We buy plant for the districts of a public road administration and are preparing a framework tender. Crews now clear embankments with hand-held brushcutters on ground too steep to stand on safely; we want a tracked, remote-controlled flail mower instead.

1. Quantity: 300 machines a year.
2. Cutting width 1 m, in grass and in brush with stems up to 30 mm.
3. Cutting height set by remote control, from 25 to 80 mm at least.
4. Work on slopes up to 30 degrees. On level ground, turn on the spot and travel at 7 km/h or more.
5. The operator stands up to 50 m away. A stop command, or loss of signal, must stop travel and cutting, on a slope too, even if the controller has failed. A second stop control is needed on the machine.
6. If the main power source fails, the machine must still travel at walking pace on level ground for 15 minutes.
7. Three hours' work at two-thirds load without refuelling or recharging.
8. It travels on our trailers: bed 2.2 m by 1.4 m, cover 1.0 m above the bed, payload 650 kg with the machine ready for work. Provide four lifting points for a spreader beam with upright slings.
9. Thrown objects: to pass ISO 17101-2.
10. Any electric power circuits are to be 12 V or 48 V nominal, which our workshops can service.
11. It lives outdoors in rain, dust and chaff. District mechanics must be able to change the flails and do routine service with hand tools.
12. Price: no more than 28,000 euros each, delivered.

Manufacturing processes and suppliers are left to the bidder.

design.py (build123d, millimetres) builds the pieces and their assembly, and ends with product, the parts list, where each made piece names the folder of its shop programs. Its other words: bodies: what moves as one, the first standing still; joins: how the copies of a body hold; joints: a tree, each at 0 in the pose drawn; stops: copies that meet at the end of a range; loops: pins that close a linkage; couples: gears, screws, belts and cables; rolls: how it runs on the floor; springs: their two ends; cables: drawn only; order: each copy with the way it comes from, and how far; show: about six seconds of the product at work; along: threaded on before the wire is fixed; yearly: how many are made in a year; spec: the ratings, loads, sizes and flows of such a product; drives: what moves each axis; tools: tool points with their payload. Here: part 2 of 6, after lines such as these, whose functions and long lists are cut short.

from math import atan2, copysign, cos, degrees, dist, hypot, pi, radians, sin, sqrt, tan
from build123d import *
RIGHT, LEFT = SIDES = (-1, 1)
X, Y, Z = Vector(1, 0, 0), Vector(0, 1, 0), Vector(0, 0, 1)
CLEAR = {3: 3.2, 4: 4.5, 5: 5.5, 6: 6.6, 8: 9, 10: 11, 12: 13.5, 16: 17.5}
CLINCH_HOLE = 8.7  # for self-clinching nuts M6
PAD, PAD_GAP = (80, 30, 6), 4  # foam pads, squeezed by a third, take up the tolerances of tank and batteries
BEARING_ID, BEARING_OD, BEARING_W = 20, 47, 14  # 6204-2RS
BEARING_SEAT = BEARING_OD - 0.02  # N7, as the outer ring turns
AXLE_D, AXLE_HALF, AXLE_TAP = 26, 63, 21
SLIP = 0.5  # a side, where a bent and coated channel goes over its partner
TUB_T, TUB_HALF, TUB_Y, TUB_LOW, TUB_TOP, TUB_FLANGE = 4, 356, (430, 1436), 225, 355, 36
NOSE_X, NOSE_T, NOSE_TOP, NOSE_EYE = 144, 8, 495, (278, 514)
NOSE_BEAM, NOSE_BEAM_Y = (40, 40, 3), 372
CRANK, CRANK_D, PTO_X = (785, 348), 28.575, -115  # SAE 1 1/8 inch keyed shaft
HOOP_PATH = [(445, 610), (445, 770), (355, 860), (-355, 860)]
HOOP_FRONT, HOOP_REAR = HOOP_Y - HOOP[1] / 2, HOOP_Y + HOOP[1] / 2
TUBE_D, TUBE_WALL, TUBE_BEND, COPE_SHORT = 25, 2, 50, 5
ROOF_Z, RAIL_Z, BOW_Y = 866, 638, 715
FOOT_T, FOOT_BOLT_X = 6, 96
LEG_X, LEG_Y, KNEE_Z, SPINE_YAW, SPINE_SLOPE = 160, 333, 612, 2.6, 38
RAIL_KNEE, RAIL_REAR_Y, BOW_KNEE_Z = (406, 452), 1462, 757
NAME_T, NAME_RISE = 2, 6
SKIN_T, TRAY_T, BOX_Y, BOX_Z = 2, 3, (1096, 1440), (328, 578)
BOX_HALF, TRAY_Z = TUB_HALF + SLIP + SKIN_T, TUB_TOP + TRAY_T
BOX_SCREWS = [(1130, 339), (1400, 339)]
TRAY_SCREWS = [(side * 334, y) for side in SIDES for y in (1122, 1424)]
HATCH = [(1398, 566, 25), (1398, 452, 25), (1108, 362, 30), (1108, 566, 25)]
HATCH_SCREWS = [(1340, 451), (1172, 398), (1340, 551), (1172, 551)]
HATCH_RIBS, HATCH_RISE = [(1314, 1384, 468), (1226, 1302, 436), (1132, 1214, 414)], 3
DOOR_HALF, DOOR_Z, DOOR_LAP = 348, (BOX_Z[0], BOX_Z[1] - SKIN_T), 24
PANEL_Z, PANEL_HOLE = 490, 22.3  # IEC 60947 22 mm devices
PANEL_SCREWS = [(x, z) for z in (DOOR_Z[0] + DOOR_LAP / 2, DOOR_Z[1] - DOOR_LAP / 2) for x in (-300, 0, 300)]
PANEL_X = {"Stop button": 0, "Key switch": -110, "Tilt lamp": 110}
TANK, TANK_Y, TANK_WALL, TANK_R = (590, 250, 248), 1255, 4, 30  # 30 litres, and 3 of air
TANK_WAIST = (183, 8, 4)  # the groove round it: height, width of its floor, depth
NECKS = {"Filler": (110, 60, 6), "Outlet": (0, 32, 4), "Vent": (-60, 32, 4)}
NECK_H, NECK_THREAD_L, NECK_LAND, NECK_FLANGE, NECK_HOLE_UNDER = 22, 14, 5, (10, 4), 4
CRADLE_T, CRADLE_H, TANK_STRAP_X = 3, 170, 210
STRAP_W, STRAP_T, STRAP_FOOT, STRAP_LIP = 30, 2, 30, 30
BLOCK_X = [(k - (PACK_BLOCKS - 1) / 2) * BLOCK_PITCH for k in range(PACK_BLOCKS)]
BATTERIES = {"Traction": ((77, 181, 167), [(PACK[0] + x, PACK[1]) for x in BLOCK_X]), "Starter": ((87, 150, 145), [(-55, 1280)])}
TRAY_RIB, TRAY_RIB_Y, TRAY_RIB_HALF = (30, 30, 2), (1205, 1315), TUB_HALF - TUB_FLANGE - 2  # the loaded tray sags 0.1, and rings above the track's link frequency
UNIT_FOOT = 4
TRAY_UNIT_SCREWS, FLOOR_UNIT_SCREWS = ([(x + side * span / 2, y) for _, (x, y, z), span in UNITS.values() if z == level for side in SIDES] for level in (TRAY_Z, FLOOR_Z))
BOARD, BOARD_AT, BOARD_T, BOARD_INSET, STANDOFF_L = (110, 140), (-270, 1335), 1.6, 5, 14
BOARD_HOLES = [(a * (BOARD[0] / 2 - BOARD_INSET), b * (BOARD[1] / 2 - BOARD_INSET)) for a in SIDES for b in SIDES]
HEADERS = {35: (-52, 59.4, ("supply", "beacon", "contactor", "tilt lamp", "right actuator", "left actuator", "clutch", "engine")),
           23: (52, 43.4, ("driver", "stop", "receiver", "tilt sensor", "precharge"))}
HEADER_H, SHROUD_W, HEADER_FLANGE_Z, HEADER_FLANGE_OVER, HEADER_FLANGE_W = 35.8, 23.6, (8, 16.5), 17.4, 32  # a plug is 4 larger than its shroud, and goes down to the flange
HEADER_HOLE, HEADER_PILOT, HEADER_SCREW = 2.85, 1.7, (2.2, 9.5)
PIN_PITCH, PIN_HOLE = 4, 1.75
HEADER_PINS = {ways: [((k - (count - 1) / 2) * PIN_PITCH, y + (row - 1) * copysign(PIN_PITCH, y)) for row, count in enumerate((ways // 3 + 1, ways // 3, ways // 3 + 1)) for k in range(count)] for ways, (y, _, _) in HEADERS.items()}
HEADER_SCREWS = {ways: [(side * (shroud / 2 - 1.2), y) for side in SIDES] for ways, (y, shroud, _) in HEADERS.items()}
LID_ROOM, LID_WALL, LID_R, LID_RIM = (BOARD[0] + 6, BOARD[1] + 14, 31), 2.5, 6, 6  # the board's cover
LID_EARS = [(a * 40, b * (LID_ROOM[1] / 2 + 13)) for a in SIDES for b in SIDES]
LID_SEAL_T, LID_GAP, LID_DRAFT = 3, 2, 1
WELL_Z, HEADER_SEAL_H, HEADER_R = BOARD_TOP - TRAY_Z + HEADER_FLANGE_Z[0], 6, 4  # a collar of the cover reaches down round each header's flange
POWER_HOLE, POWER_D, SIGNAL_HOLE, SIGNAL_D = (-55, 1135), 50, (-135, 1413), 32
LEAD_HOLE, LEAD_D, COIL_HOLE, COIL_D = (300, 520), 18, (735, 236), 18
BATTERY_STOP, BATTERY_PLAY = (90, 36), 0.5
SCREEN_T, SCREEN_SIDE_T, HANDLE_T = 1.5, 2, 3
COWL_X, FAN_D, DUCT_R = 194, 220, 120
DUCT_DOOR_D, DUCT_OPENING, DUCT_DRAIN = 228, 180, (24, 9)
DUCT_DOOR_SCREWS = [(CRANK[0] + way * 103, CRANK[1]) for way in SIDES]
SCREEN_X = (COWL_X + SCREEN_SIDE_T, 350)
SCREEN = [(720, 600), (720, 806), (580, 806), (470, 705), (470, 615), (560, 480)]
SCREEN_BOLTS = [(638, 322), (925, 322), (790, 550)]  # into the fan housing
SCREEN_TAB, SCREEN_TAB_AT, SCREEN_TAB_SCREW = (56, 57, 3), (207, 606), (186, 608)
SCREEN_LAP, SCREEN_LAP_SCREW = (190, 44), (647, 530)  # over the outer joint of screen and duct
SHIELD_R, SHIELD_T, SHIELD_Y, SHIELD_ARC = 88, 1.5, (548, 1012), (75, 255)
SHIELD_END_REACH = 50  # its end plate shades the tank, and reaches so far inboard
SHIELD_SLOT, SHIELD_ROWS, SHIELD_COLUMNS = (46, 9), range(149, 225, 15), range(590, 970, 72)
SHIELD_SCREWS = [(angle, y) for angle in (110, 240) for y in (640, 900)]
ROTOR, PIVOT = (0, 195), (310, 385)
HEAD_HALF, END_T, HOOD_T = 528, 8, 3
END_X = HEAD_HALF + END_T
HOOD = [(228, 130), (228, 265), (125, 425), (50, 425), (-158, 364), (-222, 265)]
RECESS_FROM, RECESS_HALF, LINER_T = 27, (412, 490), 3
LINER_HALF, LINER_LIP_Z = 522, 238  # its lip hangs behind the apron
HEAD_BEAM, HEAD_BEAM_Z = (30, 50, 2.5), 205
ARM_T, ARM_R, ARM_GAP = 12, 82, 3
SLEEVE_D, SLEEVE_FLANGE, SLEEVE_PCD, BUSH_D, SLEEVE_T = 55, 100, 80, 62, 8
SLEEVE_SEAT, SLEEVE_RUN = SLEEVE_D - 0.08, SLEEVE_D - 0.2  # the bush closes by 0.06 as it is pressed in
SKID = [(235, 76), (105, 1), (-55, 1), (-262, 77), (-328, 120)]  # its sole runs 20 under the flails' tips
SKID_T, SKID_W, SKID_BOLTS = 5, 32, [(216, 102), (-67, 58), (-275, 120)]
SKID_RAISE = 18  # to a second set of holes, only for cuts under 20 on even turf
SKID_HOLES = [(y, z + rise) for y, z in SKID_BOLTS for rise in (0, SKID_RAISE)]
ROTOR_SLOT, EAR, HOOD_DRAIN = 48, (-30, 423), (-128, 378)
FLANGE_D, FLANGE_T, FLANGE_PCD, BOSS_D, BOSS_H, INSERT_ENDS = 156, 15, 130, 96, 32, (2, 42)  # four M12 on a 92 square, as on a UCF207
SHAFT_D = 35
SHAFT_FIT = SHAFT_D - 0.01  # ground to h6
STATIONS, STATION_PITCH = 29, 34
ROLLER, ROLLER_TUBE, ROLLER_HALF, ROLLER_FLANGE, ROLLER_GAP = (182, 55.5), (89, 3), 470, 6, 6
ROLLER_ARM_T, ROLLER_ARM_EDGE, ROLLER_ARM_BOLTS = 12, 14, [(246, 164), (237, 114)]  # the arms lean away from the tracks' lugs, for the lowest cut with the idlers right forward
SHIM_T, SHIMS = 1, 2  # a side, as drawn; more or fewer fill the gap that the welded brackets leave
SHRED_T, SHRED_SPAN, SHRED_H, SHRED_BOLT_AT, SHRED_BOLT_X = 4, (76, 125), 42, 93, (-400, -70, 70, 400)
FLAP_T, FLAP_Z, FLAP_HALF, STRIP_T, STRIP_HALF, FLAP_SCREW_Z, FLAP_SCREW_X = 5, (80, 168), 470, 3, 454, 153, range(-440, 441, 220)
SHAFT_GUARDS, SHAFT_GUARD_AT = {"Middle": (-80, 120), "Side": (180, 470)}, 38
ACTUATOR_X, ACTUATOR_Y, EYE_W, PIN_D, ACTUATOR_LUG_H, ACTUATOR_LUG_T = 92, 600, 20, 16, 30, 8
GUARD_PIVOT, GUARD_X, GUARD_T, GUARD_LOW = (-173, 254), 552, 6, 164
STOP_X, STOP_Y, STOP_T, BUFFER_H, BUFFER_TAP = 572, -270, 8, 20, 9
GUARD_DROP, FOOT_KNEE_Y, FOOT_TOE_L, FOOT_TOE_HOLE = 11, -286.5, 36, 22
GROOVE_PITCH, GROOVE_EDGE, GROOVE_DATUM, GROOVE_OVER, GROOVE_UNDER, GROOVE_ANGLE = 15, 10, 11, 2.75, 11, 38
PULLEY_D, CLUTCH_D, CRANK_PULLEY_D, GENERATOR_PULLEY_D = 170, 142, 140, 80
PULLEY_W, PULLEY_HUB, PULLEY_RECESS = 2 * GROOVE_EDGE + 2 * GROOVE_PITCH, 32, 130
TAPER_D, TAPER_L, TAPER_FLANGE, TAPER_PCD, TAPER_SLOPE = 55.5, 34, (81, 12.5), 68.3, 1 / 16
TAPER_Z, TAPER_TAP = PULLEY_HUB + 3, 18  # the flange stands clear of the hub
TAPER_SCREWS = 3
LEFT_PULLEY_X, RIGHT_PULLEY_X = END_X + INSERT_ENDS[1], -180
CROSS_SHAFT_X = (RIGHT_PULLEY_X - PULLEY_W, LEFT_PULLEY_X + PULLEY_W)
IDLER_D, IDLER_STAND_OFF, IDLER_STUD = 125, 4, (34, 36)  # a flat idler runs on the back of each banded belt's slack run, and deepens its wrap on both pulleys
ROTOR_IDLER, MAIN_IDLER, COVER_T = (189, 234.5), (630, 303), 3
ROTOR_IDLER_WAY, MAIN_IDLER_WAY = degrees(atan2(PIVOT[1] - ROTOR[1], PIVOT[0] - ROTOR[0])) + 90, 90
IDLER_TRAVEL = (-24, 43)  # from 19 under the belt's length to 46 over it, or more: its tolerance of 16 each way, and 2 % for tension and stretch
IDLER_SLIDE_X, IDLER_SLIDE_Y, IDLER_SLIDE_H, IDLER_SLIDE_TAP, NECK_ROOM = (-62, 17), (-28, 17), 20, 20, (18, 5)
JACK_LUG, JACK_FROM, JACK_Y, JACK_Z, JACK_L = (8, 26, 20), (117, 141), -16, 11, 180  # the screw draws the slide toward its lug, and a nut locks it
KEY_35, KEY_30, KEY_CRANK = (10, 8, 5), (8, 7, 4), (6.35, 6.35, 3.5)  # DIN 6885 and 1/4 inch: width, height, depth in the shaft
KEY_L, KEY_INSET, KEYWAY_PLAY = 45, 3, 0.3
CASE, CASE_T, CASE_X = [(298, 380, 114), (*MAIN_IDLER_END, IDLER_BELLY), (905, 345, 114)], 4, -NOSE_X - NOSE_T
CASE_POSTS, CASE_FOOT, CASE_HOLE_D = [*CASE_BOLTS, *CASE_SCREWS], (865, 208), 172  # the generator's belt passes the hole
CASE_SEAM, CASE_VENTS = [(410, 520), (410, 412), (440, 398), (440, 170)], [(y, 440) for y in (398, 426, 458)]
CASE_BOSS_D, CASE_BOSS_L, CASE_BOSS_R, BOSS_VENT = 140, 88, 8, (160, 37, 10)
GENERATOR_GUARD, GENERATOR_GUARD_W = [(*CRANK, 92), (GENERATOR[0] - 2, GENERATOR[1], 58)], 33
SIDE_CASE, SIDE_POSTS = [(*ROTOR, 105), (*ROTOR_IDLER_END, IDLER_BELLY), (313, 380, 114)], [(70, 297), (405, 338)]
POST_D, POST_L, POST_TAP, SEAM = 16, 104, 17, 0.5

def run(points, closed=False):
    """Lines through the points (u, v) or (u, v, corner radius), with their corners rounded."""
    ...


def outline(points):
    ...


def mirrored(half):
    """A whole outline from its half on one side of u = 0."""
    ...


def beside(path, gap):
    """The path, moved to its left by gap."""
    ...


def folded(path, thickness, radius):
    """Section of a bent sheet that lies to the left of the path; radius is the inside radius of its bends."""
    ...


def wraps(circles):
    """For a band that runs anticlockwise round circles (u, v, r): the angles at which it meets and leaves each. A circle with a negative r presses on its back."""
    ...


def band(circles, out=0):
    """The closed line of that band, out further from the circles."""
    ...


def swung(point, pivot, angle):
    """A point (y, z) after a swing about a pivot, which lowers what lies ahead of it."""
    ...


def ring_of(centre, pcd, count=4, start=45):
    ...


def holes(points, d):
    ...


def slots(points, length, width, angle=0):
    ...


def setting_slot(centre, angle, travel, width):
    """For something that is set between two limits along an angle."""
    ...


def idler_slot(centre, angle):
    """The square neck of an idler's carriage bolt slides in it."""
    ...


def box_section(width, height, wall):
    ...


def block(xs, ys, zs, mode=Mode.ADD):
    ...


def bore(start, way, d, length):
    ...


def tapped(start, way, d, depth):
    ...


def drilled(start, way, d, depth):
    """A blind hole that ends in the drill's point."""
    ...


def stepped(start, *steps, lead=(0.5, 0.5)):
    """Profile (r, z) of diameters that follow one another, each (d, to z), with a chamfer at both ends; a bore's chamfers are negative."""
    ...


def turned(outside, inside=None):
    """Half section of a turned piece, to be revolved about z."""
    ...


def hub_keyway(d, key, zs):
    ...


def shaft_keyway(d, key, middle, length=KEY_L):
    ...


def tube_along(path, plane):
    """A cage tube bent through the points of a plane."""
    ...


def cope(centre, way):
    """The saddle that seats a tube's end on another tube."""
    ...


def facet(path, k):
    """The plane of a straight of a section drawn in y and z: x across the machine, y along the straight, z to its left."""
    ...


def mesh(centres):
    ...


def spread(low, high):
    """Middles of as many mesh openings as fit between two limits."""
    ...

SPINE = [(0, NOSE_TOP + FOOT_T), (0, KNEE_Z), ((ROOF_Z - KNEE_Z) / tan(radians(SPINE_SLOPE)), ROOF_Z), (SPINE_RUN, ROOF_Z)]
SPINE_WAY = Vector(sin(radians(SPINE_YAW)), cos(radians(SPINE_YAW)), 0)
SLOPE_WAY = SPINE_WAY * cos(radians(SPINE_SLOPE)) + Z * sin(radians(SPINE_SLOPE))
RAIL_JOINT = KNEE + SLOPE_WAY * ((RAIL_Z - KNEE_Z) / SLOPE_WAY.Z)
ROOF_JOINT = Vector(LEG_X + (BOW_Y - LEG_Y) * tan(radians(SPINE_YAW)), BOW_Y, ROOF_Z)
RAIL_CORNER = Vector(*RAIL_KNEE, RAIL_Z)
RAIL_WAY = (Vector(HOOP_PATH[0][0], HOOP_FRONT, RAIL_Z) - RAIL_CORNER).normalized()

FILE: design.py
RAIL_END = RAIL_CORNER + RAIL_WAY * ((HOOP_FRONT - RAIL_CORNER.Y - TUBE_D / 2 * RAIL_WAY.X) / RAIL_WAY.Y)
BOW_JOINT = RAIL_CORNER + RAIL_WAY * ((BOW_Y - RAIL_CORNER.Y) / RAIL_WAY.Y)
RAIL_START = RAIL_JOINT + (RAIL_CORNER - RAIL_JOINT).normalized() * COPE_SHORT
FRONT_RAIL = [(spot.X, spot.Y) for spot in (RAIL_START, RAIL_CORNER, RAIL_END)]
SIDE_BOW = [(BOW_JOINT.X, RAIL_Z + COPE_SHORT), (BOW_JOINT.X, BOW_KNEE_Z), (BOW_JOINT.X - ROOF_Z + BOW_KNEE_Z, ROOF_Z), (ROOF_JOINT.X + COPE_SHORT, ROOF_Z)]
REAR_RAIL = mirrored([(HOOP_PATH[0][0], HOOP_REAR), (HOOP_PATH[0][0], RAIL_REAR_Y)])
REAR_SPINE = [(HOOP_REAR, HOOP_PATH[2][1]), (RAIL_REAR_Y, HOOP_PATH[2][1]), (RAIL_REAR_Y, RAIL_Z + COPE_SHORT)]
RAIL_PLANE, BOW_PLANE = Plane.XY.offset(RAIL_Z), Plane.XZ.offset(-BOW_Y)


def make_spine():
    with BuildPart() as tube:
        add(tube_along(SPINE, Plane.YZ))
    return tube.part


def make_front_rail(side):
    with BuildPart() as tube:
        add(tube_along(FRONT_RAIL, RAIL_PLANE))
        cope(RAIL_JOINT, SLOPE_WAY)
        if side == RIGHT:
            mirror(about=Plane.YZ, mode=Mode.REPLACE)
    return tube.part


def make_side_bow(side):
    with BuildPart() as tube:
        add(tube_along(SIDE_BOW, BOW_PLANE))
        cope(BOW_JOINT, RAIL_WAY)
        cope(ROOF_JOINT, SPINE_WAY)
        if side == RIGHT:
            mirror(about=Plane.YZ, mode=Mode.REPLACE)
    return tube.part


def make_roof_bar():
    with BuildPart() as tube:
        with BuildSketch(Plane.YZ):
            Circle(TUBE_D / 2)
            Circle(TUBE_D / 2 - TUBE_WALL, mode=Mode.SUBTRACT)
        extrude(amount=ROOF_JOINT.X - COPE_SHORT, both=True)
        for side in SIDES:
            cope((side * ROOF_JOINT.X, 0, 0), Vector(side * SPINE_WAY.X, SPINE_WAY.Y, 0))
    return tube.part


def make_rear_rail():
    with BuildPart() as tube:
        add(tube_along(REAR_RAIL, RAIL_PLANE))
    return tube.part


def make_rear_spine():
    with BuildPart() as tube:
        add(tube_along(REAR_SPINE, Plane.YZ))
        cope((0, RAIL_REAR_Y, RAIL_Z), X)
    return tube.part


def make_cage_foot():
    with BuildPart() as plate:
        with BuildSketch():
            add(outline([(FOOT_BOLT_X - 17, NOSE_BEAM_Y + 18, 8), (FOOT_BOLT_X - 17, NOSE_BEAM_Y - 18, 8), (NOSE_X - 8, LEG_Y - 18, 8), (LEG_X + 19, LEG_Y - 18, 8), (LEG_X + 19, NOSE_BEAM_Y + 18, 20)]))
            holes([(FOOT_BOLT_X, NOSE_BEAM_Y)], CLEAR[10])
        extrude(amount=FOOT_T / 2, both=True)
    return plate.part


def name_plate_half(along):
    """From the middle to the spine, at a distance up the slope from the knee."""
    splay = SLOPE_WAY.X / hypot(SLOPE_WAY.Y, SLOPE_WAY.Z)
    return LEG_X + along * splay - sqrt((TUBE_D / 2) ** 2 - NAME_RISE ** 2) - 0.05


def make_name_plate():
    with BuildPart() as plate:
        extrude(Plane.YZ * folded([(32, NAME_RISE - 11), (43, NAME_RISE), (190, NAME_RISE)], NAME_T, NAME_T), LEG_X + 10, both=True)
        with BuildSketch():
            add(outline(mirrored([(104, 0), (104, 56), (120, 75), (name_plate_half(75), 75), (name_plate_half(190), 190), (138, 190, 10), (96, 164, 20)])))
            slots([(side * 131, along) for side in SIDES for along in range(96, 165, 17)], 18, 5)
        extrude(amount=20, both=True, mode=Mode.INTERSECT)
    return plate.part


# ---------------------------------------------------------------- rear body, tank and screens

def strap_span(depth):
    """Distance between a strap's two screws."""
    return depth + 2 * STRAP_FOOT - 16


TANK_SCREWS = [(side * TANK_STRAP_X, TANK_Y + way * strap_span(TANK[1]) / 2) for side in SIDES for way in SIDES]
BATTERY_SCREWS = [(x, y + strap_span(size[1]) / 2) for size, spots in BATTERIES.values() for x, y in spots]
UNIT_SCREWS = [*TRAY_UNIT_SCREWS, *((BOARD_AT[0] + x, BOARD_AT[1] + y) for x, y in LID_EARS)]
STANDOFFS = [(BOARD_AT[0] + x, BOARD_AT[1] + y) for x, y in BOARD_HOLES]
STANDOFF_D = 4.2


def make_tray():
    with BuildPart() as tray:
        with BuildSketch():
            add(outline(mirrored([(TUB_HALF - 3, BOX_Y[0] + SKIN_T + 1, 5), (TUB_HALF - 3, BOX_Y[1] - SKIN_T - 1, 5)])))
            holes(TRAY_SCREWS, CLEAR[6])
            holes(BATTERY_SCREWS + UNIT_SCREWS, CLINCH_HOLE)
            holes(STANDOFFS, STANDOFF_D)
            holes([POWER_HOLE], POWER_D)
            holes([SIGNAL_HOLE], SIGNAL_D)
        extrude(amount=TRAY_T)
    return tray.part


def make_tray_rib():
    with BuildPart() as tube:
        with BuildSketch(Plane.YZ):
            box_section(*TRAY_RIB)
        extrude(amount=TRAY_RIB_HALF, both=True)
    return tube.part


def make_battery_stop(straps=(0,)):
    """One guides each side of a battery; a third stands in front, and the strap's toe slides under it."""
    with BuildPart() as stop:
        with BuildSketch(Plane.YZ):
            add(outline(mirrored([(straps[-1] + BATTERY_STOP[0] / 2, 0), (straps[-1] + BATTERY_STOP[0] / 2, BATTERY_STOP[1], 5)])))
            with Locations(*[(along, 0) for along in straps]):
                Rectangle(STRAP_W + 2, 2 * (STRAP_T + 0.3), mode=Mode.SUBTRACT)
        extrude(amount=TRAY_T / 2, both=True)
    return stop.part


def make_pack_stop():
    return make_battery_stop(BLOCK_X)


def make_box_shell():
    with BuildPart() as shell:
        section = folded(mirrored([(BOX_HALF, BOX_Z[0]), (BOX_HALF, BOX_Z[1])]), SKIN_T, SKIN_T)
        extrude(Plane.XZ.offset(-BOX_Y[1]) * section, BOX_Y[1] - BOX_Y[0], dir=-Y)
        with BuildSketch(Plane.YZ):
            add(outline([(1372, 534, 12), (1372, 478, 12), (1134, 406, 12), (1134, 534, 12)]))
            with Locations(*HATCH_SCREWS):
                Circle(CLINCH_HOLE / 2)
            with Locations(*BOX_SCREWS):
                Circle(CLEAR[6] / 2)
        extrude(amount=BOX_HALF, both=True, mode=Mode.SUBTRACT)
        for x, y in TANK_SCREWS:
            bore((x, y, BOX_Z[1]), -Z, CLINCH_HOLE, SKIN_T)
    return shell.part


BOX_END = mirrored([(BOX_HALF - SKIN_T, TUB_TOP), (BOX_HALF - SKIN_T, BOX_Z[1] - SKIN_T, SKIN_T)])


def make_box_front():
    with BuildPart() as wall:
        with BuildSketch(Plane.XZ):
            add(outline(BOX_END))
            holes([LEAD_HOLE], LEAD_D)
        extrude(amount=SKIN_T)
    return wall.part


def make_box_rear():
    with BuildPart() as wall:
        with BuildSketch(Plane.XZ):
            add(outline(BOX_END))
            add(outline(mirrored([(DOOR_HALF - DOOR_LAP, TUB_TOP), (DOOR_HALF - DOOR_LAP, DOOR_Z[1] - DOOR_LAP, 10)])), mode=Mode.SUBTRACT)
            holes(PANEL_SCREWS[3:], CLINCH_HOLE)
        extrude(amount=SKIN_T)
    return wall.part


def make_control_panel():
    with BuildPart() as panel:
        with BuildSketch(Plane.XZ):
            add(outline(mirrored([(DOOR_HALF, z, 10) for z in DOOR_Z])))
            slots([(x, sum(DOOR_Z) / 2) for x in range(160, 310, 16)], 150, 6, 90)  # vents, behind the battery and away from the board
            holes(PANEL_SCREWS, CLEAR[6])
            holes([(x, PANEL_Z) for x in PANEL_X.values()], PANEL_HOLE)
        extrude(amount=SKIN_T)
    return panel.part


def hatch_ribs(base, inset):
    """The raised fields, standing on x = base, with walls at 30 degrees."""
    fields = []
    for front, rear, low in HATCH_RIBS:
        foot = [(front + inset, low + inset), (rear - inset, low + inset + 14), (rear - inset, 538 - inset), (front + inset, 538 - inset)]
        top = beside([foot[-1], *foot, foot[0]], HATCH_RISE / tan(radians(30)))[1:-1]
        fields.append(Solid.make_loft([Plane.YZ.offset(x) * run([(*p, r - inset) for p in points], closed=True) for x, points, r in ((base, foot, 16), (base + HATCH_RISE, top, 16 - HATCH_RISE / tan(radians(30))))], ruled=True))
    return fields


HATCH_INSET = SKIN_T * tan(radians(15))


def make_hatch(side):
    with BuildPart() as hatch:
        with BuildSketch(Plane.YZ):
            add(outline(HATCH))
            holes(HATCH_SCREWS, CLEAR[6])
        extrude(amount=SKIN_T)
        add(hatch_ribs(SKIN_T, 0))
        add(hatch_ribs(0, HATCH_INSET), mode=Mode.SUBTRACT)
        if side == RIGHT:
            mirror(about=Plane.YZ, mode=Mode.REPLACE)
    return hatch.part


def tank_body(inset=0):
    """The tank's outside, or its room; the mould parts at y = 0."""
    with BuildPart() as body:
        with Locations((0, 0, TANK[2] / 2)):
            Box(*(size - 2 * inset for size in TANK))
        fillet(body.edges(), TANK_R - inset)
        height, wide, deep = TANK_WAIST
        half = wide / 2 + inset * tan(radians(22.5))
        steps = ((-half - deep - 1, -1), (-half, deep), (half, deep), (half + deep + 1, -1))
        with BuildPart(mode=Mode.SUBTRACT):
            block((-TANK[0], TANK[0]), (-TANK[1], TANK[1]), (height + steps[0][0], height + steps[-1][0]))
            for rise, sunk in steps:
                with BuildSketch(Plane.XY.offset(height + rise)):
                    RectangleRounded(TANK[0] - 2 * (inset + sunk), TANK[1] - 2 * (inset + sunk), TANK_R - inset - sunk)
            loft(ruled=True, mode=Mode.SUBTRACT)
    return body.part


def make_tank():
    with BuildPart() as tank:
        add(tank_body())
        add(tank_body(TANK_WALL), mode=Mode.SUBTRACT)
        for x, d, _ in NECKS.values():
            bore((x, 0, TANK[2]), -Z, d - NECK_HOLE_UNDER, 2 * TANK_WALL)
    return tank.part


def make_tank_cradle():
    half, deep = TANK[0] / 2 + CRADLE_T + PAD_GAP, strap_span(TANK[1]) / 2 + 13
    with BuildPart() as cradle:
        extrude(Plane.XZ * folded([(-half, CRADLE_H), (-half, 0), (half, 0), (half, CRADLE_H)], CRADLE_T, CRADLE_T), deep, both=True)
        with BuildSketch(Plane.YZ):
            add(outline(mirrored([(deep, 0), (deep, 100, 20), (deep - 25, CRADLE_H, 15)])))
        extrude(amount=half, both=True, mode=Mode.INTERSECT)
        with BuildSketch():
            RectangleRounded(2 * TANK_STRAP_X - 80, TANK[1] - 110, 20)
            with Locations(*[(x, y - TANK_Y) for x, y in TANK_SCREWS]):
                Circle(CLEAR[6] / 2)
        extrude(amount=CRADLE_T, mode=Mode.SUBTRACT)
    return cradle.part


def strap_path(depth, height):
    """Over something of that depth and height."""
    half = depth / 2 + PAD_GAP
    return mirrored([(-half - STRAP_FOOT, 0), (-half, 0), (-half, height + PAD_GAP)])


def make_strap(path, screws):
    with BuildPart() as strap:
        extrude(Plane.YZ * folded(path, STRAP_T, STRAP_T), STRAP_W / 2, both=True)
        for y in screws:
            bore((0, y, 0), Z, CLEAR[6], STRAP_T)
    return strap.part


TANK_STRAP = strap_path(*TANK[1:]), [way * strap_span(TANK[1]) / 2 for way in SIDES]


def make_tank_strap():
    return make_strap(*TANK_STRAP)


def battery_strap(name):
    """It has one screw, at the door, and a lip there by which it is drawn out with its battery."""
    _, depth, height = BATTERIES[name][0]
    *path, (heel, _) = strap_path(depth, height)
    return [*path, (heel + 6, 0), (heel + 6, STRAP_LIP)], [strap_span(depth) / 2]


def make_battery_strap(name):
    return make_strap(*battery_strap(name))


def make_screen_band():
    with BuildPart() as screen:
        extrude(Plane.YZ.offset(SCREEN_X[0]) * folded(SCREEN, SCREEN_T, SCREEN_T), SCREEN_X[1] - SCREEN_X[0], dir=X)
        openings = [facet(SCREEN, k) * Solid.extrude(Face(wire), Z * SCREEN_T) for k in range(len(SCREEN) - 1)
                    for wire in mesh((x, along) for x in spread(SCREEN_X[0] + 8, SCREEN_X[1] - 8) for along in spread(8, dist(*SCREEN[k:k + 2]) - (8 if k != 1 else 48)))]
        add(openings, mode=Mode.SUBTRACT)
    return screen.part


DUCT_MEETS, DUCT_LEAVES = wraps([(*SCREEN[-1], 0), (*CRANK, DUCT_R), (*SCREEN[0], 0)])[1]


def duct_line(inset=0, short=0):
    """From the screen's front foot round the fan to its rear one."""
    def out(angle):
        return Vector(cos(angle), sin(angle))

    arc = [Vector(*CRANK) + out(angle) * (DUCT_R - inset) for angle in (DUCT_MEETS, (DUCT_MEETS + DUCT_LEAVES) / 2, DUCT_LEAVES)]
    start = Vector(*SCREEN[-1]) - out(DUCT_MEETS) * inset + Z.cross(out(DUCT_MEETS)) * short
    end = Vector(*SCREEN[0]) - out(DUCT_LEAVES) * inset - Z.cross(out(DUCT_LEAVES)) * short
    return [Edge.make_line(start, arc[0]), Edge.make_three_point_arc(*arc), Edge.make_line(arc[2], end)]


def make_screen_duct():
    outer, inner = duct_line(0, SCREEN_T), duct_line(SCREEN_T, SCREEN_T)
    with BuildPart() as duct:
        section = Face(Wire([*outer, *inner, Edge.make_line(outer[0] @ 0, inner[0] @ 0), Edge.make_line(outer[2] @ 1, inner[2] @ 1)]))
        extrude(Plane.YZ.offset(SCREEN_X[0]) * section, SCREEN_X[1] - SCREEN_X[0], dir=X)
    return duct.part


def screen_field(inset):
    return outline(beside([SCREEN[-1], *SCREEN, SCREEN[0]], inset)[1:-1])


def make_screen_side():
    field = screen_field(24)
    openings = mesh((y, z) for y in spread(SCREEN[3][0], SCREEN[0][0]) for z in spread(SCREEN[-1][1], SCREEN[2][1]) if field.is_inside((y, z, 0)))
    with BuildPart() as plate:
        extrude(Plane.YZ * Face(run([SCREEN[0], *((*p, 2 * SCREEN_T) for p in SCREEN[1:-1]), SCREEN[-1]], closed=True), openings), SCREEN_SIDE_T, dir=X)
    return plate.part


def make_screen_lap():
    with BuildPart() as strip:
        with BuildSketch(Plane.YZ):
            joint = Vector(*SCREEN[0]) - Vector(*SCREEN[-1])
            with Locations(Vector(*SCREEN[-1]) + joint / 2):
                RectangleRounded(*SCREEN_LAP, 5, rotation=degrees(atan2(joint.Y, joint.X)))
            holes([SCREEN_LAP_SCREW], CLEAR[6])
        extrude(amount=SCREEN_SIDE_T)
    return strip.part


def duct_wall():
    rim = duct_line(0, SCREEN_T)
    add(Face(Wire([*rim, Edge.make_line(rim[2] @ 1, rim[0] @ 0)])))


def make_duct_side():
    with BuildPart() as plate:
        with BuildSketch(Plane.YZ):
            duct_wall()
            holes([CRANK], DUCT_OPENING)
            holes([*DUCT_DOOR_SCREWS, SCREEN_LAP_SCREW], CLINCH_HOLE)
            with Locations((CRANK[0], CRANK[1] - DUCT_R)):
                Rectangle(*DUCT_DRAIN, mode=Mode.SUBTRACT)
        extrude(amount=SCREEN_SIDE_T)
    return plate.part


def make_duct_door():
    with BuildPart() as plate:
        with BuildSketch(Plane.YZ):
            with Locations(CRANK):
                Circle(DUCT_DOOR_D / 2)
            holes(DUCT_DOOR_SCREWS, CLEAR[6])
        extrude(amount=SCREEN_SIDE_T)
    return plate.part


def make_screen_back():
    """The duct's inner wall, which lies on the fan housing."""
    with BuildPart() as plate:
        with BuildSketch(Plane.YZ):
            duct_wall()
            for bolt in SCREEN_BOLTS:
                SlotCenterPoint((Vector(*CRANK) + Vector(*bolt)) / 2, bolt, 26)
            holes(SCREEN_BOLTS, CLEAR[6])
            holes([CRANK], FAN_D + 3)
        extrude(amount=SCREEN_SIDE_T)
    return plate.part


def make_screen_tab():
    with BuildPart() as tab:
        with BuildSketch(Plane.XZ):
            with Locations(SCREEN_TAB_AT):
                RectangleRounded(*SCREEN_TAB[:2], 5)
            holes([SCREEN_TAB_SCREW], CLEAR[6])
        extrude(amount=SCREEN_TAB[2])
    return tab.part


def make_screen_handle():
    with BuildPart() as handle:
        extrude(Plane.XZ * folded([(-59, 0), (-48, 37), (48, 37), (59, 0)], HANDLE_T, HANDLE_T), 12, both=True)
    return handle.part


def on_shield(angle, y, r=SHIELD_R):
    """A plane that touches the silencer's shield; the angle counts from +x over the top."""
    way = Vector(cos(radians(angle)), 0, sin(radians(angle)))
    return Plane(Y * y + way * r, x_dir=Y, z_dir=way)


def make_silencer_shield():
    with BuildPart() as shield:
        with BuildSketch(Plane((0, 0, 0), x_dir=Y, z_dir=Y.cross(on_shield(SHIELD_ARC[0], 0).z_dir))):
            add(outline([(y, r) for y, r in ((SHIELD_Y[0], SHIELD_R), (SHIELD_Y[1], SHIELD_R), (SHIELD_Y[1], SHIELD_R + SHIELD_T), (SHIELD_Y[0], SHIELD_R + SHIELD_T))]))
        revolve(axis=Axis((0, 0, 0), -Y), revolution_arc=SHIELD_ARC[1] - SHIELD_ARC[0])
        with BuildSketch(*[on_shield(angle, y) for angle in SHIELD_ROWS for y in SHIELD_COLUMNS]):
            SlotOverall(*SHIELD_SLOT)
        with BuildSketch(*[on_shield(*spot) for spot in SHIELD_SCREWS]):
            Circle(CLEAR[6] / 2)
        extrude(amount=2 * SHIELD_T, both=True, mode=Mode.SUBTRACT)
    return shield.part


def make_shield_end():
    d = 2 * (SHIELD_R + SHIELD_T)
    with BuildPart() as plate:
        with BuildSketch(Plane.XZ):
            with Locations((SHIELD_END_REACH / 2, 0)):
                SlotOverall(d + SHIELD_END_REACH, d)
        extrude(amount=-SHIELD_T)
    return plate.part


def make_control_board():
    with BuildPart() as board:
        with BuildSketch():
            Rectangle(*BOARD)
            holes(BOARD_HOLES, CLEAR[3])
            holes(sum(HEADER_SCREWS.values(), []), HEADER_HOLE)
            holes(sum(HEADER_PINS.values(), []), PIN_HOLE)
        extrude(amount=BOARD_T)
    return board.part


def lid_outline(out, mode=Mode.ADD):
    RectangleRounded(LID_ROOM[0] + 2 * out, LID_ROOM[1] + 2 * out, LID_R + out, mode=mode)


def header_outline(ways, out, mode=Mode.ADD):
    """Round a header's flange."""
    y, shroud, _ = HEADERS[ways]
    with Locations((0, y)):
        RectangleRounded(shroud + HEADER_FLANGE_OVER + 2 * out, HEADER_FLANGE_W + 2 * out, HEADER_R + out, mode=mode)


def lid_room():
    """The room under the cover, and the wells that the plugs go down."""
    with BuildPart(mode=Mode.PRIVATE) as room:
        with BuildSketch():
            lid_outline(0)
        extrude(amount=LID_ROOM[2], taper=LID_DRAFT)
        fillet(room.edges().group_by(Axis.Z)[-1], LID_WALL / 2)
        for ways in HEADERS:
            with BuildSketch(Plane.XY.offset(LID_ROOM[2])):
                header_outline(ways, LID_GAP + LID_WALL - 0.4)
            extrude(amount=WELL_Z - LID_ROOM[2], taper=LID_DRAFT, mode=Mode.SUBTRACT)
            with BuildSketch(Plane.XY.offset(WELL_Z)):
                header_outline(ways, LID_GAP + 0.1)
            extrude(amount=LID_ROOM[2] + LID_WALL - WELL_Z, taper=LID_DRAFT)
    return room.part


def make_board_cover():
    """It stands on its ears, which set the seal's squeeze; its two collars squeeze the tape round the headers' flanges."""
    with BuildPart() as cover:
        with BuildSketch(Plane.XY.offset(LID_GAP)):
            lid_outline(LID_WALL)
        extrude(amount=LID_ROOM[2] + LID_WALL - LID_GAP, taper=LID_DRAFT)
        fillet(cover.edges().group_by(Axis.Z)[-1], 1.5 * LID_WALL)
        with BuildSketch():
            with Locations(*[(x, 0) for x, y in LID_EARS[::2]]):
                SlotCenterToCenter(2 * LID_EARS[-1][1], 15, rotation=90)
            lid_outline(LID_RIM, Mode.SUBTRACT)
            holes(LID_EARS, CLEAR[6])
        extrude(amount=UNIT_FOOT)
        with BuildSketch(Plane.XY.offset(LID_GAP)):
            lid_outline(LID_RIM + 1)
        extrude(amount=UNIT_FOOT)
        rim_top = cover.faces().filter_by(Plane.XY).filter_by_position(Axis.Z, LID_GAP + UNIT_FOOT, LID_GAP + UNIT_FOOT + 0.1)[0]
        fillet(rim_top.inner_wires()[0].edges(), LID_WALL / 2)
        add(lid_room(), mode=Mode.SUBTRACT)
    return cover.part


# ---------------------------------------------------------------- belt drives and the head's pivot

def groove_width(over):
    """Width of a V-groove at a height over its datum line."""
    return GROOVE_DATUM + 2 * over * tan(radians(GROOVE_ANGLE / 2))


def groove_middles(count):
    return [GROOVE_EDGE + k * GROOVE_PITCH for k in range(count)]


def grooved(d, count):
    """The rim of a V-pulley, from z = 0."""
    flanks = ((-1, GROOVE_OVER), (-1, -GROOVE_UNDER), (1, -GROOVE_UNDER), (1, GROOVE_OVER))
    grooves = [(d / 2 + over, z + way * groove_width(over) / 2) for z in groove_middles(count) for way, over in flanks]
    rim = stepped(0, (d + 2 * GROOVE_OVER, groove_middles(count)[-1] + GROOVE_EDGE))
    return rim[:2] + grooves + rim[2:]


def taper_r(z):
    return (TAPER_D - (TAPER_Z - z) * TAPER_SLOPE) / 2


PULLEY_BORE = [(taper_r(0), 0), (taper_r(PULLEY_HUB - 0.5), PULLEY_HUB - 0.5), (taper_r(PULLEY_HUB) + 0.5, PULLEY_HUB), *stepped(PULLEY_HUB, (PULLEY_RECESS, PULLEY_W), lead=(0, -1))]
TAPER_HOLES = ring_of((0, 0), TAPER_PCD, TAPER_SCREWS, 0)


def make_pulley():
    with BuildPart() as pulley:
        revolve(turned(grooved(PULLEY_D, 3), PULLEY_BORE), Axis.Z)
        for x, y in TAPER_HOLES:
            tapped((x, y, PULLEY_HUB), -Z, 6, TAPER_TAP)
    return pulley.part


CRANK_PULLEY_BORE = stepped(0, (CRANK_D, 2 * GROOVE_EDGE), lead=(-0.5, -0.5))


def make_crank_pulley():
    with BuildPart() as pulley:
        revolve(turned(grooved(CRANK_PULLEY_D, 1), CRANK_PULLEY_BORE), Axis.Z)
        hub_keyway(CRANK_D, KEY_CRANK, (0, 2 * GROOVE_EDGE))
    return pulley.part


CROSS_SHAFT_L = CROSS_SHAFT_X[1] - CROSS_SHAFT_X[0]
CROSS_SHAFT_PROFILE = stepped(0, (SHAFT_FIT, CROSS_SHAFT_L), lead=(0.3, 0.3))
KEY_FROM_END = KEY_INSET + KEY_L / 2


def make_cross_shaft():
    with BuildPart() as shaft:
        revolve(turned(CROSS_SHAFT_PROFILE), Axis.Z)
        for end, way in ((0, 1), (CROSS_SHAFT_L, -1)):
            shaft_keyway(SHAFT_D, KEY_35, end + way * KEY_FROM_END)
    return shaft.part


SLEEVE_L = NOSE_T + ARM_GAP + ARM_T - 0.5
SLEEVE_OUTSIDE = stepped(-SLEEVE_L, (SLEEVE_SEAT, 0), (SLEEVE_FLANGE, SLEEVE_T), lead=(0, 1))[1:]
PIVOT_SLEEVE = ([*stepped(-SLEEVE_L, (SLEEVE_RUN, -NOSE_T - 1), lead=(1, 0)), (SLEEVE_SEAT / 2, -NOSE_T), *SLEEVE_OUTSIDE], stepped(-SLEEVE_L, (46, SLEEVE_T), lead=(-0.5, -0.5)))


def make_pivot_sleeve():
    with BuildPart() as sleeve:
        revolve(turned(*PIVOT_SLEEVE), Axis.Z)
        for x, y in ring_of((0, 0), SLEEVE_PCD):
            bore((x, y, 0), Z, CLEAR[8], SLEEVE_T)
    return sleeve.part


PIVOT_BUSH = (stepped(-ARM_T + 0.2, (BUSH_D + 0.06, 0), (74, ARM_GAP - 1), lead=(0.5, 0)), stepped(-ARM_T + 0.2, (SLEEVE_D, ARM_GAP - 1), lead=(-0.5, -0.5)))


def make_pivot_bush():
    with BuildPart() as bush:
        revolve(turned(*PIVOT_BUSH), Axis.Z)
    return bush.part


CLEVIS_HALF = EYE_W / 2 + 0.5 + ACTUATOR_LUG_T
CLIP_Z, CLIP_GROOVE, CLIP_T = -2 * CLEVIS_HALF - 0.5, (12, 1.35), 1.3  # DIN 6799 12
ACTUATOR_PIN = stepped(CLIP_Z - 6, (PIN_D, CLIP_Z - CLIP_GROOVE[1]), (CLIP_GROOVE[0], CLIP_Z), (PIN_D, 0), (22, 4), lead=(1, 0.5))


def make_actuator_pin():
    with BuildPart() as pin:
        revolve(turned(ACTUATOR_PIN), Axis.Z)
    return pin.part


def make_idler_slide():
    """It carries an idler along x, and stands on its plate at z = 0. A carriage bolt's square neck enters its sole."""
    rear, front = IDLER_SLIDE_X
    with BuildPart() as slide:
        block(IDLER_SLIDE_X, IDLER_SLIDE_Y, (0, IDLER_SLIDE_H))
        bore((0, 0, 0), Z, 12.5, IDLER_SLIDE_H)
        drilled((0, 0, 0), Z, *NECK_ROOM)
        drilled((rear, JACK_Y, JACK_Z), X, CLEAR[8], front - rear - IDLER_SLIDE_TAP)
        bore((front, JACK_Y, JACK_Z), -X, 8, IDLER_SLIDE_TAP)
    return slide.part


IDLER_SPACER_L = LEFT_PULLEY_X - END_X - IDLER_SLIDE_H - IDLER_STAND_OFF
IDLER_SPACER = (stepped(0, (IDLER_STUD[0], IDLER_SPACER_L)), stepped(0, (12.5, IDLER_SPACER_L), lead=(-0.5, -0.5)))


def make_idler_spacer():
    with BuildPart() as spacer:
        revolve(turned(*IDLER_SPACER), Axis.Z)
    return spacer.part


def make_slot_cover():
    """It slides with the idler along x, and keeps the grass out of the belt's case; the idler's slide covers the slot's other end."""
    back, on = -15, IDLER_TRAVEL[1] - IDLER_TRAVEL[0] + 15
    with BuildPart() as cover:
        with BuildSketch():
            with Locations(((back + on) / 2, 0)):
                SlotOverall(on - back, 26)
            RectangleRounded(12.6, 12.6, 0.5, mode=Mode.SUBTRACT)
        extrude(amount=COVER_T)
    return cover.part


def make_jack_lug():
    """Its screw lies along x, and is laid into it with the slide."""
    thick, wide, high = JACK_LUG
    with BuildPart() as lug:
        with BuildSketch(Plane.YZ):
            add(outline(mirrored([(wide / 2, 0), (wide / 2, high, 4)])))
            setting_slot((0, JACK_Z), 90, (0, high), CLEAR[8])
        extrude(amount=thick)
    return lug.part


CASE_POST = stepped(0, (POST_D, POST_L))


def make_case_post():
    with BuildPart() as post:
        revolve(turned(CASE_POST), Axis.Z)
        tapped((0, 0, 0), Z, 8, POST_TAP)
        tapped((0, 0, POST_L), -Z, 8, POST_TAP)
    return post.part


def make_case_back():
    y, z = CASE_FOOT
    with BuildPart() as plate:
        with BuildSketch(Plane.YZ):
            add([Face(band(CASE)), Face(band(GENERATOR_GUARD))])
            with Locations((y, z + 20)):
                SlotCenterToCenter(40, 28, rotation=90)
            holes([PIVOT], SLEEVE_FLANGE + 4)
            holes([CRANK], CASE_HOLE_D)
            holes([COIL_HOLE], COIL_D)
            holes([*CASE_POSTS, CASE_FOOT], CLEAR[8])
            idler_slot(MAIN_IDLER, MAIN_IDLER_WAY)
        extrude(amount=-CASE_T)
    return plate.part

def case_band(circles, width):
    """A strip rolled round the circles, from x = 0, with its seam in the first straight."""
    with BuildSketch(Plane.YZ) as section:
        add(Face(band(circles), [band(circles, -SKIN_T)]))
        leaves = wraps(circles)[0][1]
        with Locations(Location(band(circles).edges().filter_by(GeomType.LINE).sort_by_distance((Vector(*circles[0][:2]) + Vector(*circles[1][:2])) / 2 + Vector(cos(leaves), sin(leaves)) * circles[0][2])[0].center(), degrees(leaves))):
            Rectangle(4 * SKIN_T, SEAM, mode=Mode.SUBTRACT)
    extrude(section.sketch, width, dir=X)


BAND_W = POST_L - SEAM


def make_case_band():
    with BuildPart() as strip:
        case_band(CASE, BAND_W)
    return strip.part


def make_generator_guard():
    with BuildPart() as strip:
        case_band(GENERATOR_GUARD, GENERATOR_GUARD_W)
    return strip.part


def case_lid(way):
    """The flat lid in front of the seam (-1) or behind it (1)."""
    seam = beside(CASE_SEAM, way * SEAM)
    add(Face(band(CASE)))
    add(outline([*seam, *((y + way * 700, z) for y, z in (seam[-1], seam[0]))]), mode=Mode.INTERSECT)
    holes(CASE_POSTS, CLEAR[8])
    slots(CASE_VENTS, 40, 7, 90)


def make_case_nose():
    with BuildPart() as plate:
        with BuildSketch(Plane.YZ):
            case_lid(-1)
        extrude(amount=-SKIN_T)
    return plate.part


def make_case_face():
    with BuildPart() as plate:
        with BuildSketch(Plane.YZ):
            case_lid(1)
            holes([CRANK], CASE_BOSS_D - 2 * SKIN_T)
        extrude(amount=-SKIN_T)
    return plate.part


BOSS_VENT_WAY = Vector(sin(radians(BOSS_VENT[0])), cos(radians(BOSS_VENT[0])), 0)
BOSS_VENT_AT = BOSS_VENT_WAY * CASE_BOSS_D / 2 + Z * BOSS_VENT[1]


def make_case_boss():
    r = CASE_BOSS_D / 2
    with BuildPart() as cup:
        revolve(turned([(r, 0), (r, CASE_BOSS_L, CASE_BOSS_R), (0, CASE_BOSS_L)], [(r - SKIN_T, 0), (r - SKIN_T, CASE_BOSS_L - SKIN_T, CASE_BOSS_R - SKIN_T), (0, CASE_BOSS_L - SKIN_T)]), Axis.Z)
        bore(BOSS_VENT_AT, -BOSS_VENT_WAY, BOSS_VENT[2], 2 * SKIN_T)
    return cup.part


def make_side_band():
    with BuildPart() as strip:
        case_band(SIDE_CASE, BAND_W)
    return strip.part


def make_side_face():
    with BuildPart() as plate:
        with BuildSketch(Plane.YZ):
            add(Face(band(SIDE_CASE)))
            holes(SIDE_POSTS, CLEAR[8])
        extrude(amount=SKIN_T)
    return plate.part


# ---------------------------------------------------------------- head

SHOE_TOP = beside(SKID, -SKID_T)
END_PLATE = [(276, 270, 8), (145, 371, 30), (128, 440, 6), (47, 435, 10), (-30, 453, 18), (-107, 393, 15), (-153, 381, 8), (-224, 270), (-226, 240), (-305, 160, 30), (-319, 133, 8),
             *[(y, z + SKID_RAISE + 1, 10) for y, z in SKID[3:0:-1]], (248, 102, 10), (260, 170, 40), (260, 215, 40)]  # its lower edge keeps above the raised skid's sole, and its heel clear of the track


def make_end_plate(side):
    with BuildPart() as plate:
        with BuildSketch(Plane.YZ):
            add(outline(END_PLATE))
            if side == LEFT:
                add(Face(band(SIDE_CASE)))
                holes([PIVOT], 46)
                holes(ring_of(PIVOT, FLANGE_PCD), CLEAR[12])
                holes(SIDE_POSTS, CLEAR[8])
                idler_slot(ROTOR_IDLER, ROTOR_IDLER_WAY)
            slots([(ROTOR[0], 0)], 2 * ROTOR[1] + ROTOR_SLOT, ROTOR_SLOT, 90)  # the rotor goes in from below
            holes(ring_of(ROTOR, FLANGE_PCD) + [GUARD_PIVOT], CLEAR[12])
            holes(SKID_HOLES, CLEAR[10])
            holes([EAR], 22)
            holes([HOOD_DRAIN], 8)
        extrude(amount=END_T / 2, both=True)
    return plate.part


FRONT_FACET, REAR_FACET, FRONT_FACET_L = facet(HOOD, 4), facet(HOOD, 1), dist(*HOOD[4:6])
REAR_FACET_L = dist(*HOOD[1:3])
SHAFT_GUARD_SCREWS = [(x, REAR_FACET_L - SHAFT_GUARD_AT) for low, high in SHAFT_GUARDS.values() for x in (low + 25, high - 25)]


def make_hood():
    with BuildPart() as hood:
        extrude(Plane.YZ * folded(HOOD, HOOD_T, HOOD_T), HEAD_HALF, both=True)
        with BuildSketch(FRONT_FACET):  # the recess is a notch with the liner behind it
            add(outline(mirrored([(RECESS_HALF[0], RECESS_FROM, 12), (RECESS_HALF[1], FRONT_FACET_L)])))
        with BuildSketch(REAR_FACET):
            with Locations(*[(x, REAR_FACET_L - SHRED_BOLT_AT) for x in SHRED_BOLT_X]):
                Circle(CLEAR[10] / 2)
            with Locations(*SHAFT_GUARD_SCREWS):
                Circle(CLINCH_HOLE / 2)
        extrude(amount=HOOD_T, mode=Mode.SUBTRACT)
        for x in FLAP_SCREW_X:
            bore((x, HOOD[0][0], FLAP_SCREW_Z), -Y, CLEAR[6], HOOD_T)
    return hood.part


def make_hood_liner():
    top, knee = (tuple(FRONT_FACET.from_local_coords((0, along, HOOD_T)))[1:] for along in (10, FRONT_FACET_L + 2))
    with BuildPart() as liner:
        extrude(Plane.YZ * folded([top, knee, (knee[0], LINER_LIP_Z)], LINER_T, LINER_T), LINER_HALF, both=True)
    return liner.part


def make_shaft_guard(name):
    low, high = SHAFT_GUARDS[name]
    flange = [tuple(REAR_FACET.from_local_coords((0, REAR_FACET_L - SHAFT_GUARD_AT + way * 22, 0)))[1:] for way in (1, -1)]
    with BuildPart() as guard:
        extrude(Plane.YZ.offset(low) * folded([*flange, (PIVOT[0] + 12, PIVOT[1] + 35), (PIVOT[0] + 42, PIVOT[1] + 10), (PIVOT[0] + 42, PIVOT[1] - 45)], HOOD_T, HOOD_T), high - low, dir=X)
        for spot in SHAFT_GUARD_SCREWS:
            bore(REAR_FACET.from_local_coords((*spot, 0)), -REAR_FACET.z_dir, CLEAR[6], HOOD_T)
    return guard.part


def make_head_beam():
    with BuildPart() as tube:
        with BuildSketch(Plane.YZ):
            box_section(*HEAD_BEAM)
        extrude(amount=HEAD_HALF, both=True)
    return tube.part


def make_lift_arm():
    seat, top = HEAD_BEAM_Z + HEAD_BEAM[1] / 2, REAR_FACET.from_local_coords((0, REAR_FACET_L - 25, 0))
    with BuildPart() as arm:
        with BuildSketch(Plane.YZ):
            add(outline([(top.Y, top.Z), HOOD[1], (HOOD[0][0], seat), (HOOD[0][0] + HEAD_BEAM[0], seat), (PIVOT[0] + 58, PIVOT[1] - 45), (PIVOT[0] - 22, PIVOT[1] + 70)]))
            with Locations(PIVOT):
                Circle(ARM_R)
            holes([PIVOT], BUSH_D)
            holes(ring_of(PIVOT, FLANGE_PCD), 12)
        extrude(amount=ARM_T / 2, both=True)
    return arm.part


def make_skid_plate():
    with BuildPart() as plate:
        with BuildSketch(Plane.YZ):
            add(outline([SHOE_TOP[0], (246, 116, 6), (186, 116, 10), (67, 64, 10), (-16, 64, 20), (-60, 82, 20), (-180, 112, 20), (-262, 112, 3), (-262, 134, 8), (-300, 134, 6),
                         tuple((Vector(*SHOE_TOP[3]) * 0.3 + Vector(*SHOE_TOP[4]) * 0.7))[:2], *[(*p, 2 * SKID_T) for p in SHOE_TOP[3:0:-1]]]))
            holes(SKID_BOLTS, CLEAR[10])
        extrude(amount=SKID_T / 2, both=True)
    return plate.part


def make_skid_tongue():
    """It fills the rotor's slot in the end plate, and slides up behind the bearing's flange."""
    with BuildPart() as tongue:
        with BuildSketch(Plane.YZ):
            add(outline(mirrored([(ROTOR_SLOT / 2 - SLIP, SKID[2][1] + SKID_RAISE + 1), (ROTOR_SLOT / 2 - SLIP, ROTOR[1] - FLANGE_D / 2 + 10, 4)])))
        extrude(amount=END_T / 2, both=True)
    return tongue.part


def make_skid_shoe():
    with BuildPart() as shoe:
        extrude(Plane.YZ * folded(SKID[::-1], SKID_T, 2 * SKID_T), SKID_W / 2, both=True)
    return shoe.part


FOOT_W, FOOT_TOE_WAY = 2 * (STOP_X - GUARD_X - GUARD_T), Vector(0, -cos(radians(GUARD_DROP)), sin(radians(GUARD_DROP)))
FOOT_KNEE = Vector(0, FOOT_KNEE_Y, GUARD_LOW)
GUARD_FOOT = [tuple(FOOT_KNEE + FOOT_TOE_WAY * FOOT_TOE_L)[1:], (FOOT_KNEE_Y, GUARD_LOW), (STOP_Y + 16, GUARD_LOW)]
FOOT_HOLES = [(Vector(0, STOP_Y, GUARD_LOW), Z), (FOOT_KNEE + FOOT_TOE_WAY * FOOT_TOE_HOLE, FOOT_TOE_WAY.cross(X))]  # on its underside, and the way up
STOP_TAP = (0, swung(tuple(FOOT_HOLES[1][0])[1:], GUARD_PIVOT, GUARD_DROP)[0] - STOP_Y)
SINK_D = 18  # for an ISO 10642 M8


def make_guard_stop():
    """The buffer's axis is the origin. Its neck lies behind the lowered guard's bracket."""
    root, inner, front = END_X - STOP_X, GUARD_X + GUARD_T + 2 - STOP_X, STOP_TAP[1] - 12
    with BuildPart() as tab:
        with BuildSketch():
            add(outline([(root, 12), (inner, 12, 4), (inner, front, 6), (16, front, 6), (16, 34, 12), (root, 34)]))
            holes([(0, 0)], CLEAR[8])
            holes([STOP_TAP], 8)
        extrude(amount=STOP_T / 2, both=True)
    return tab.part


def make_guard_foot():
    """A screw holds it down on its buffer, or by its toe on the stop; with both screws out, the guard swings up to bare the flails."""
    with BuildPart() as tab:
        extrude(Plane.YZ * folded(GUARD_FOOT, STOP_T, STOP_T), FOOT_W / 2, both=True)
        for spot, way in FOOT_HOLES:
            with Locations(Plane(spot, z_dir=way)):
                add(Solid.revolve(turned([(CLEAR[8] / 2, 0), (CLEAR[8] / 2, STOP_T - (SINK_D - CLEAR[8]) / 2), (SINK_D / 2, STOP_T)]), 360, Axis.Z), mode=Mode.SUBTRACT)
    return tab.part


def make_shredding_bar():
    """Lies on z = 0 with its toothed leg at y = 0."""
    wide, half = SHRED_SPAN[1] - SHRED_SPAN[0], STATIONS * STATION_PITCH / 2
    with BuildPart() as bar:
        extrude(Plane.YZ * folded([(0, SHRED_H), (0, 0), (wide, 0)], SHRED_T, 2 * SHRED_T), half, both=True)
        with BuildSketch(Plane.XZ):
            with Locations(*[(x, SHRED_H) for x in STATION_X]):
                add(outline([(-10, 0), (0, -6), (10, 0)]))
        extrude(amount=-SHRED_T, mode=Mode.SUBTRACT)
        for x in SHRED_BOLT_X:
            bore((x, SHRED_SPAN[1] - SHRED_BOLT_AT, 0), Z, CLEAR[10], SHRED_T)
    return bar.part


def make_rear_flap():
    with BuildPart() as flap:
        with BuildSketch(Plane.XZ):
            add(outline(mirrored([(FLAP_HALF, z) for z in FLAP_Z])))
            holes([(x, FLAP_SCREW_Z) for x in FLAP_SCREW_X], CLEAR[6])
        extrude(amount=-FLAP_T)
    return flap.part


def make_flap_strip():
    with BuildPart() as strip:
        with BuildSketch(Plane.XZ):
            RectangleRounded(2 * STRIP_HALF, 26, 3)
            holes([(x, 0) for x in FLAP_SCREW_X], CLEAR[6])
        extrude(amount=-STRIP_T)
    return strip.part


ROLLER_ARM_Y = [ROLLER_ARM_BOLTS[0][0] + way * ROLLER_ARM_EDGE for way in SIDES]
ROLLER_ARM_TOP, ROLLER_BRACKET_LOW = ROLLER_ARM_BOLTS[0][1] + ROLLER_ARM_EDGE, ROLLER_ARM_BOLTS[1][1] - ROLLER_ARM_EDGE
ROLLER_ARM_BACK = [(ROLLER_ARM_Y[1], ROLLER_ARM_BOLTS[0][1], 30), (246, ROLLER_BRACKET_LOW, 12)]
ROLLER_TOE_Y, ROLLER_TOE_Z = 225, 126  # under the hood's rear wall, and behind the skid's nut
ROLLER_TOE = [(ROLLER_TOE_Y, ROLLER_BRACKET_LOW, 8), (ROLLER_TOE_Y, ROLLER_TOE_Z - 4, 4)]


def make_roller_bracket():
    wall, top = HOOD[0][0], HEAD_BEAM_Z - HEAD_BEAM[1] / 2
    with BuildPart() as plate:
        with BuildSketch(Plane.YZ):
            add(outline([(wall, top), (ROLLER_ARM_Y[1], top, 2), *ROLLER_ARM_BACK, *ROLLER_TOE, (wall, ROLLER_TOE_Z, 6)]))
            holes(ROLLER_ARM_BOLTS, 10)
        extrude(amount=ROLLER_ARM_T / 2, both=True)
    return plate.part


def make_roller_shim():
    front, rear = ROLLER_ARM_Y
    with BuildPart() as shim:
        with BuildSketch(Plane.YZ):
            add(outline([(front, ROLLER_ARM_TOP, 8), (rear, ROLLER_ARM_TOP, 8), *ROLLER_ARM_BACK, *ROLLER_TOE, (front, ROLLER_TOE_Z + 4, 10)]))
            holes(ROLLER_ARM_BOLTS, CLEAR[10])
        extrude(amount=SHIM_T / 2, both=True)
    return shim.part


def make_roller_arm():
    (front, rear), (y, z) = ROLLER_ARM_Y, ROLLER
    with BuildPart() as plate:
        with BuildSketch(Plane.YZ):
            add(outline([(front, ROLLER_ARM_TOP, 8), (rear, ROLLER_ARM_TOP, 8), *ROLLER_ARM_BACK, (y + 14, z - 22, 20), (y - 26, z - 22, 20), (y - 20, z + 24, 20), ROLLER_TOE[1], (front, ROLLER_TOE_Z + 4, 10)]))
            holes([ROLLER, *ROLLER_ARM_BOLTS], CLEAR[10])
        extrude(amount=ROLLER_ARM_T / 2, both=True)
    return plate.part


def round_tube(d, wall, half):
    with BuildSketch(Plane.YZ) as section:
        Circle(d / 2)
        Circle(d / 2 - wall, mode=Mode.SUBTRACT)
    extrude(section.sketch, half, both=True)


def make_roller_tube():
    with BuildPart() as tube:
        round_tube(*ROLLER_TUBE, ROLLER_HALF)
    return tube.part


ROLLER_HUB = (stepped(-16, (ROLLER_TUBE[0] - 2 * ROLLER_TUBE[1] - 0.4, 0), (ROLLER_TUBE[0], ROLLER_FLANGE), lead=(1, 1)),
              stepped(-16, (40, ROLLER_FLANGE - BEARING_W), (BEARING_SEAT, ROLLER_FLANGE), lead=(0, -0.5)))
ROLLER_PIN = stepped(-BEARING_W, (BEARING_ID, 0), (AXLE_D, ROLLER_GAP))


def make_roller_hub():
    with BuildPart() as hub:
        revolve(turned(*ROLLER_HUB), Axis.Z)
    return hub.part


def make_roller_pin():
    with BuildPart() as pin:
        revolve(turned(ROLLER_PIN), Axis.Z)
        bore((0, 0, ROLLER_GAP), -Z, 10, ROLLER_GAP + BEARING_W)
    return pin.part
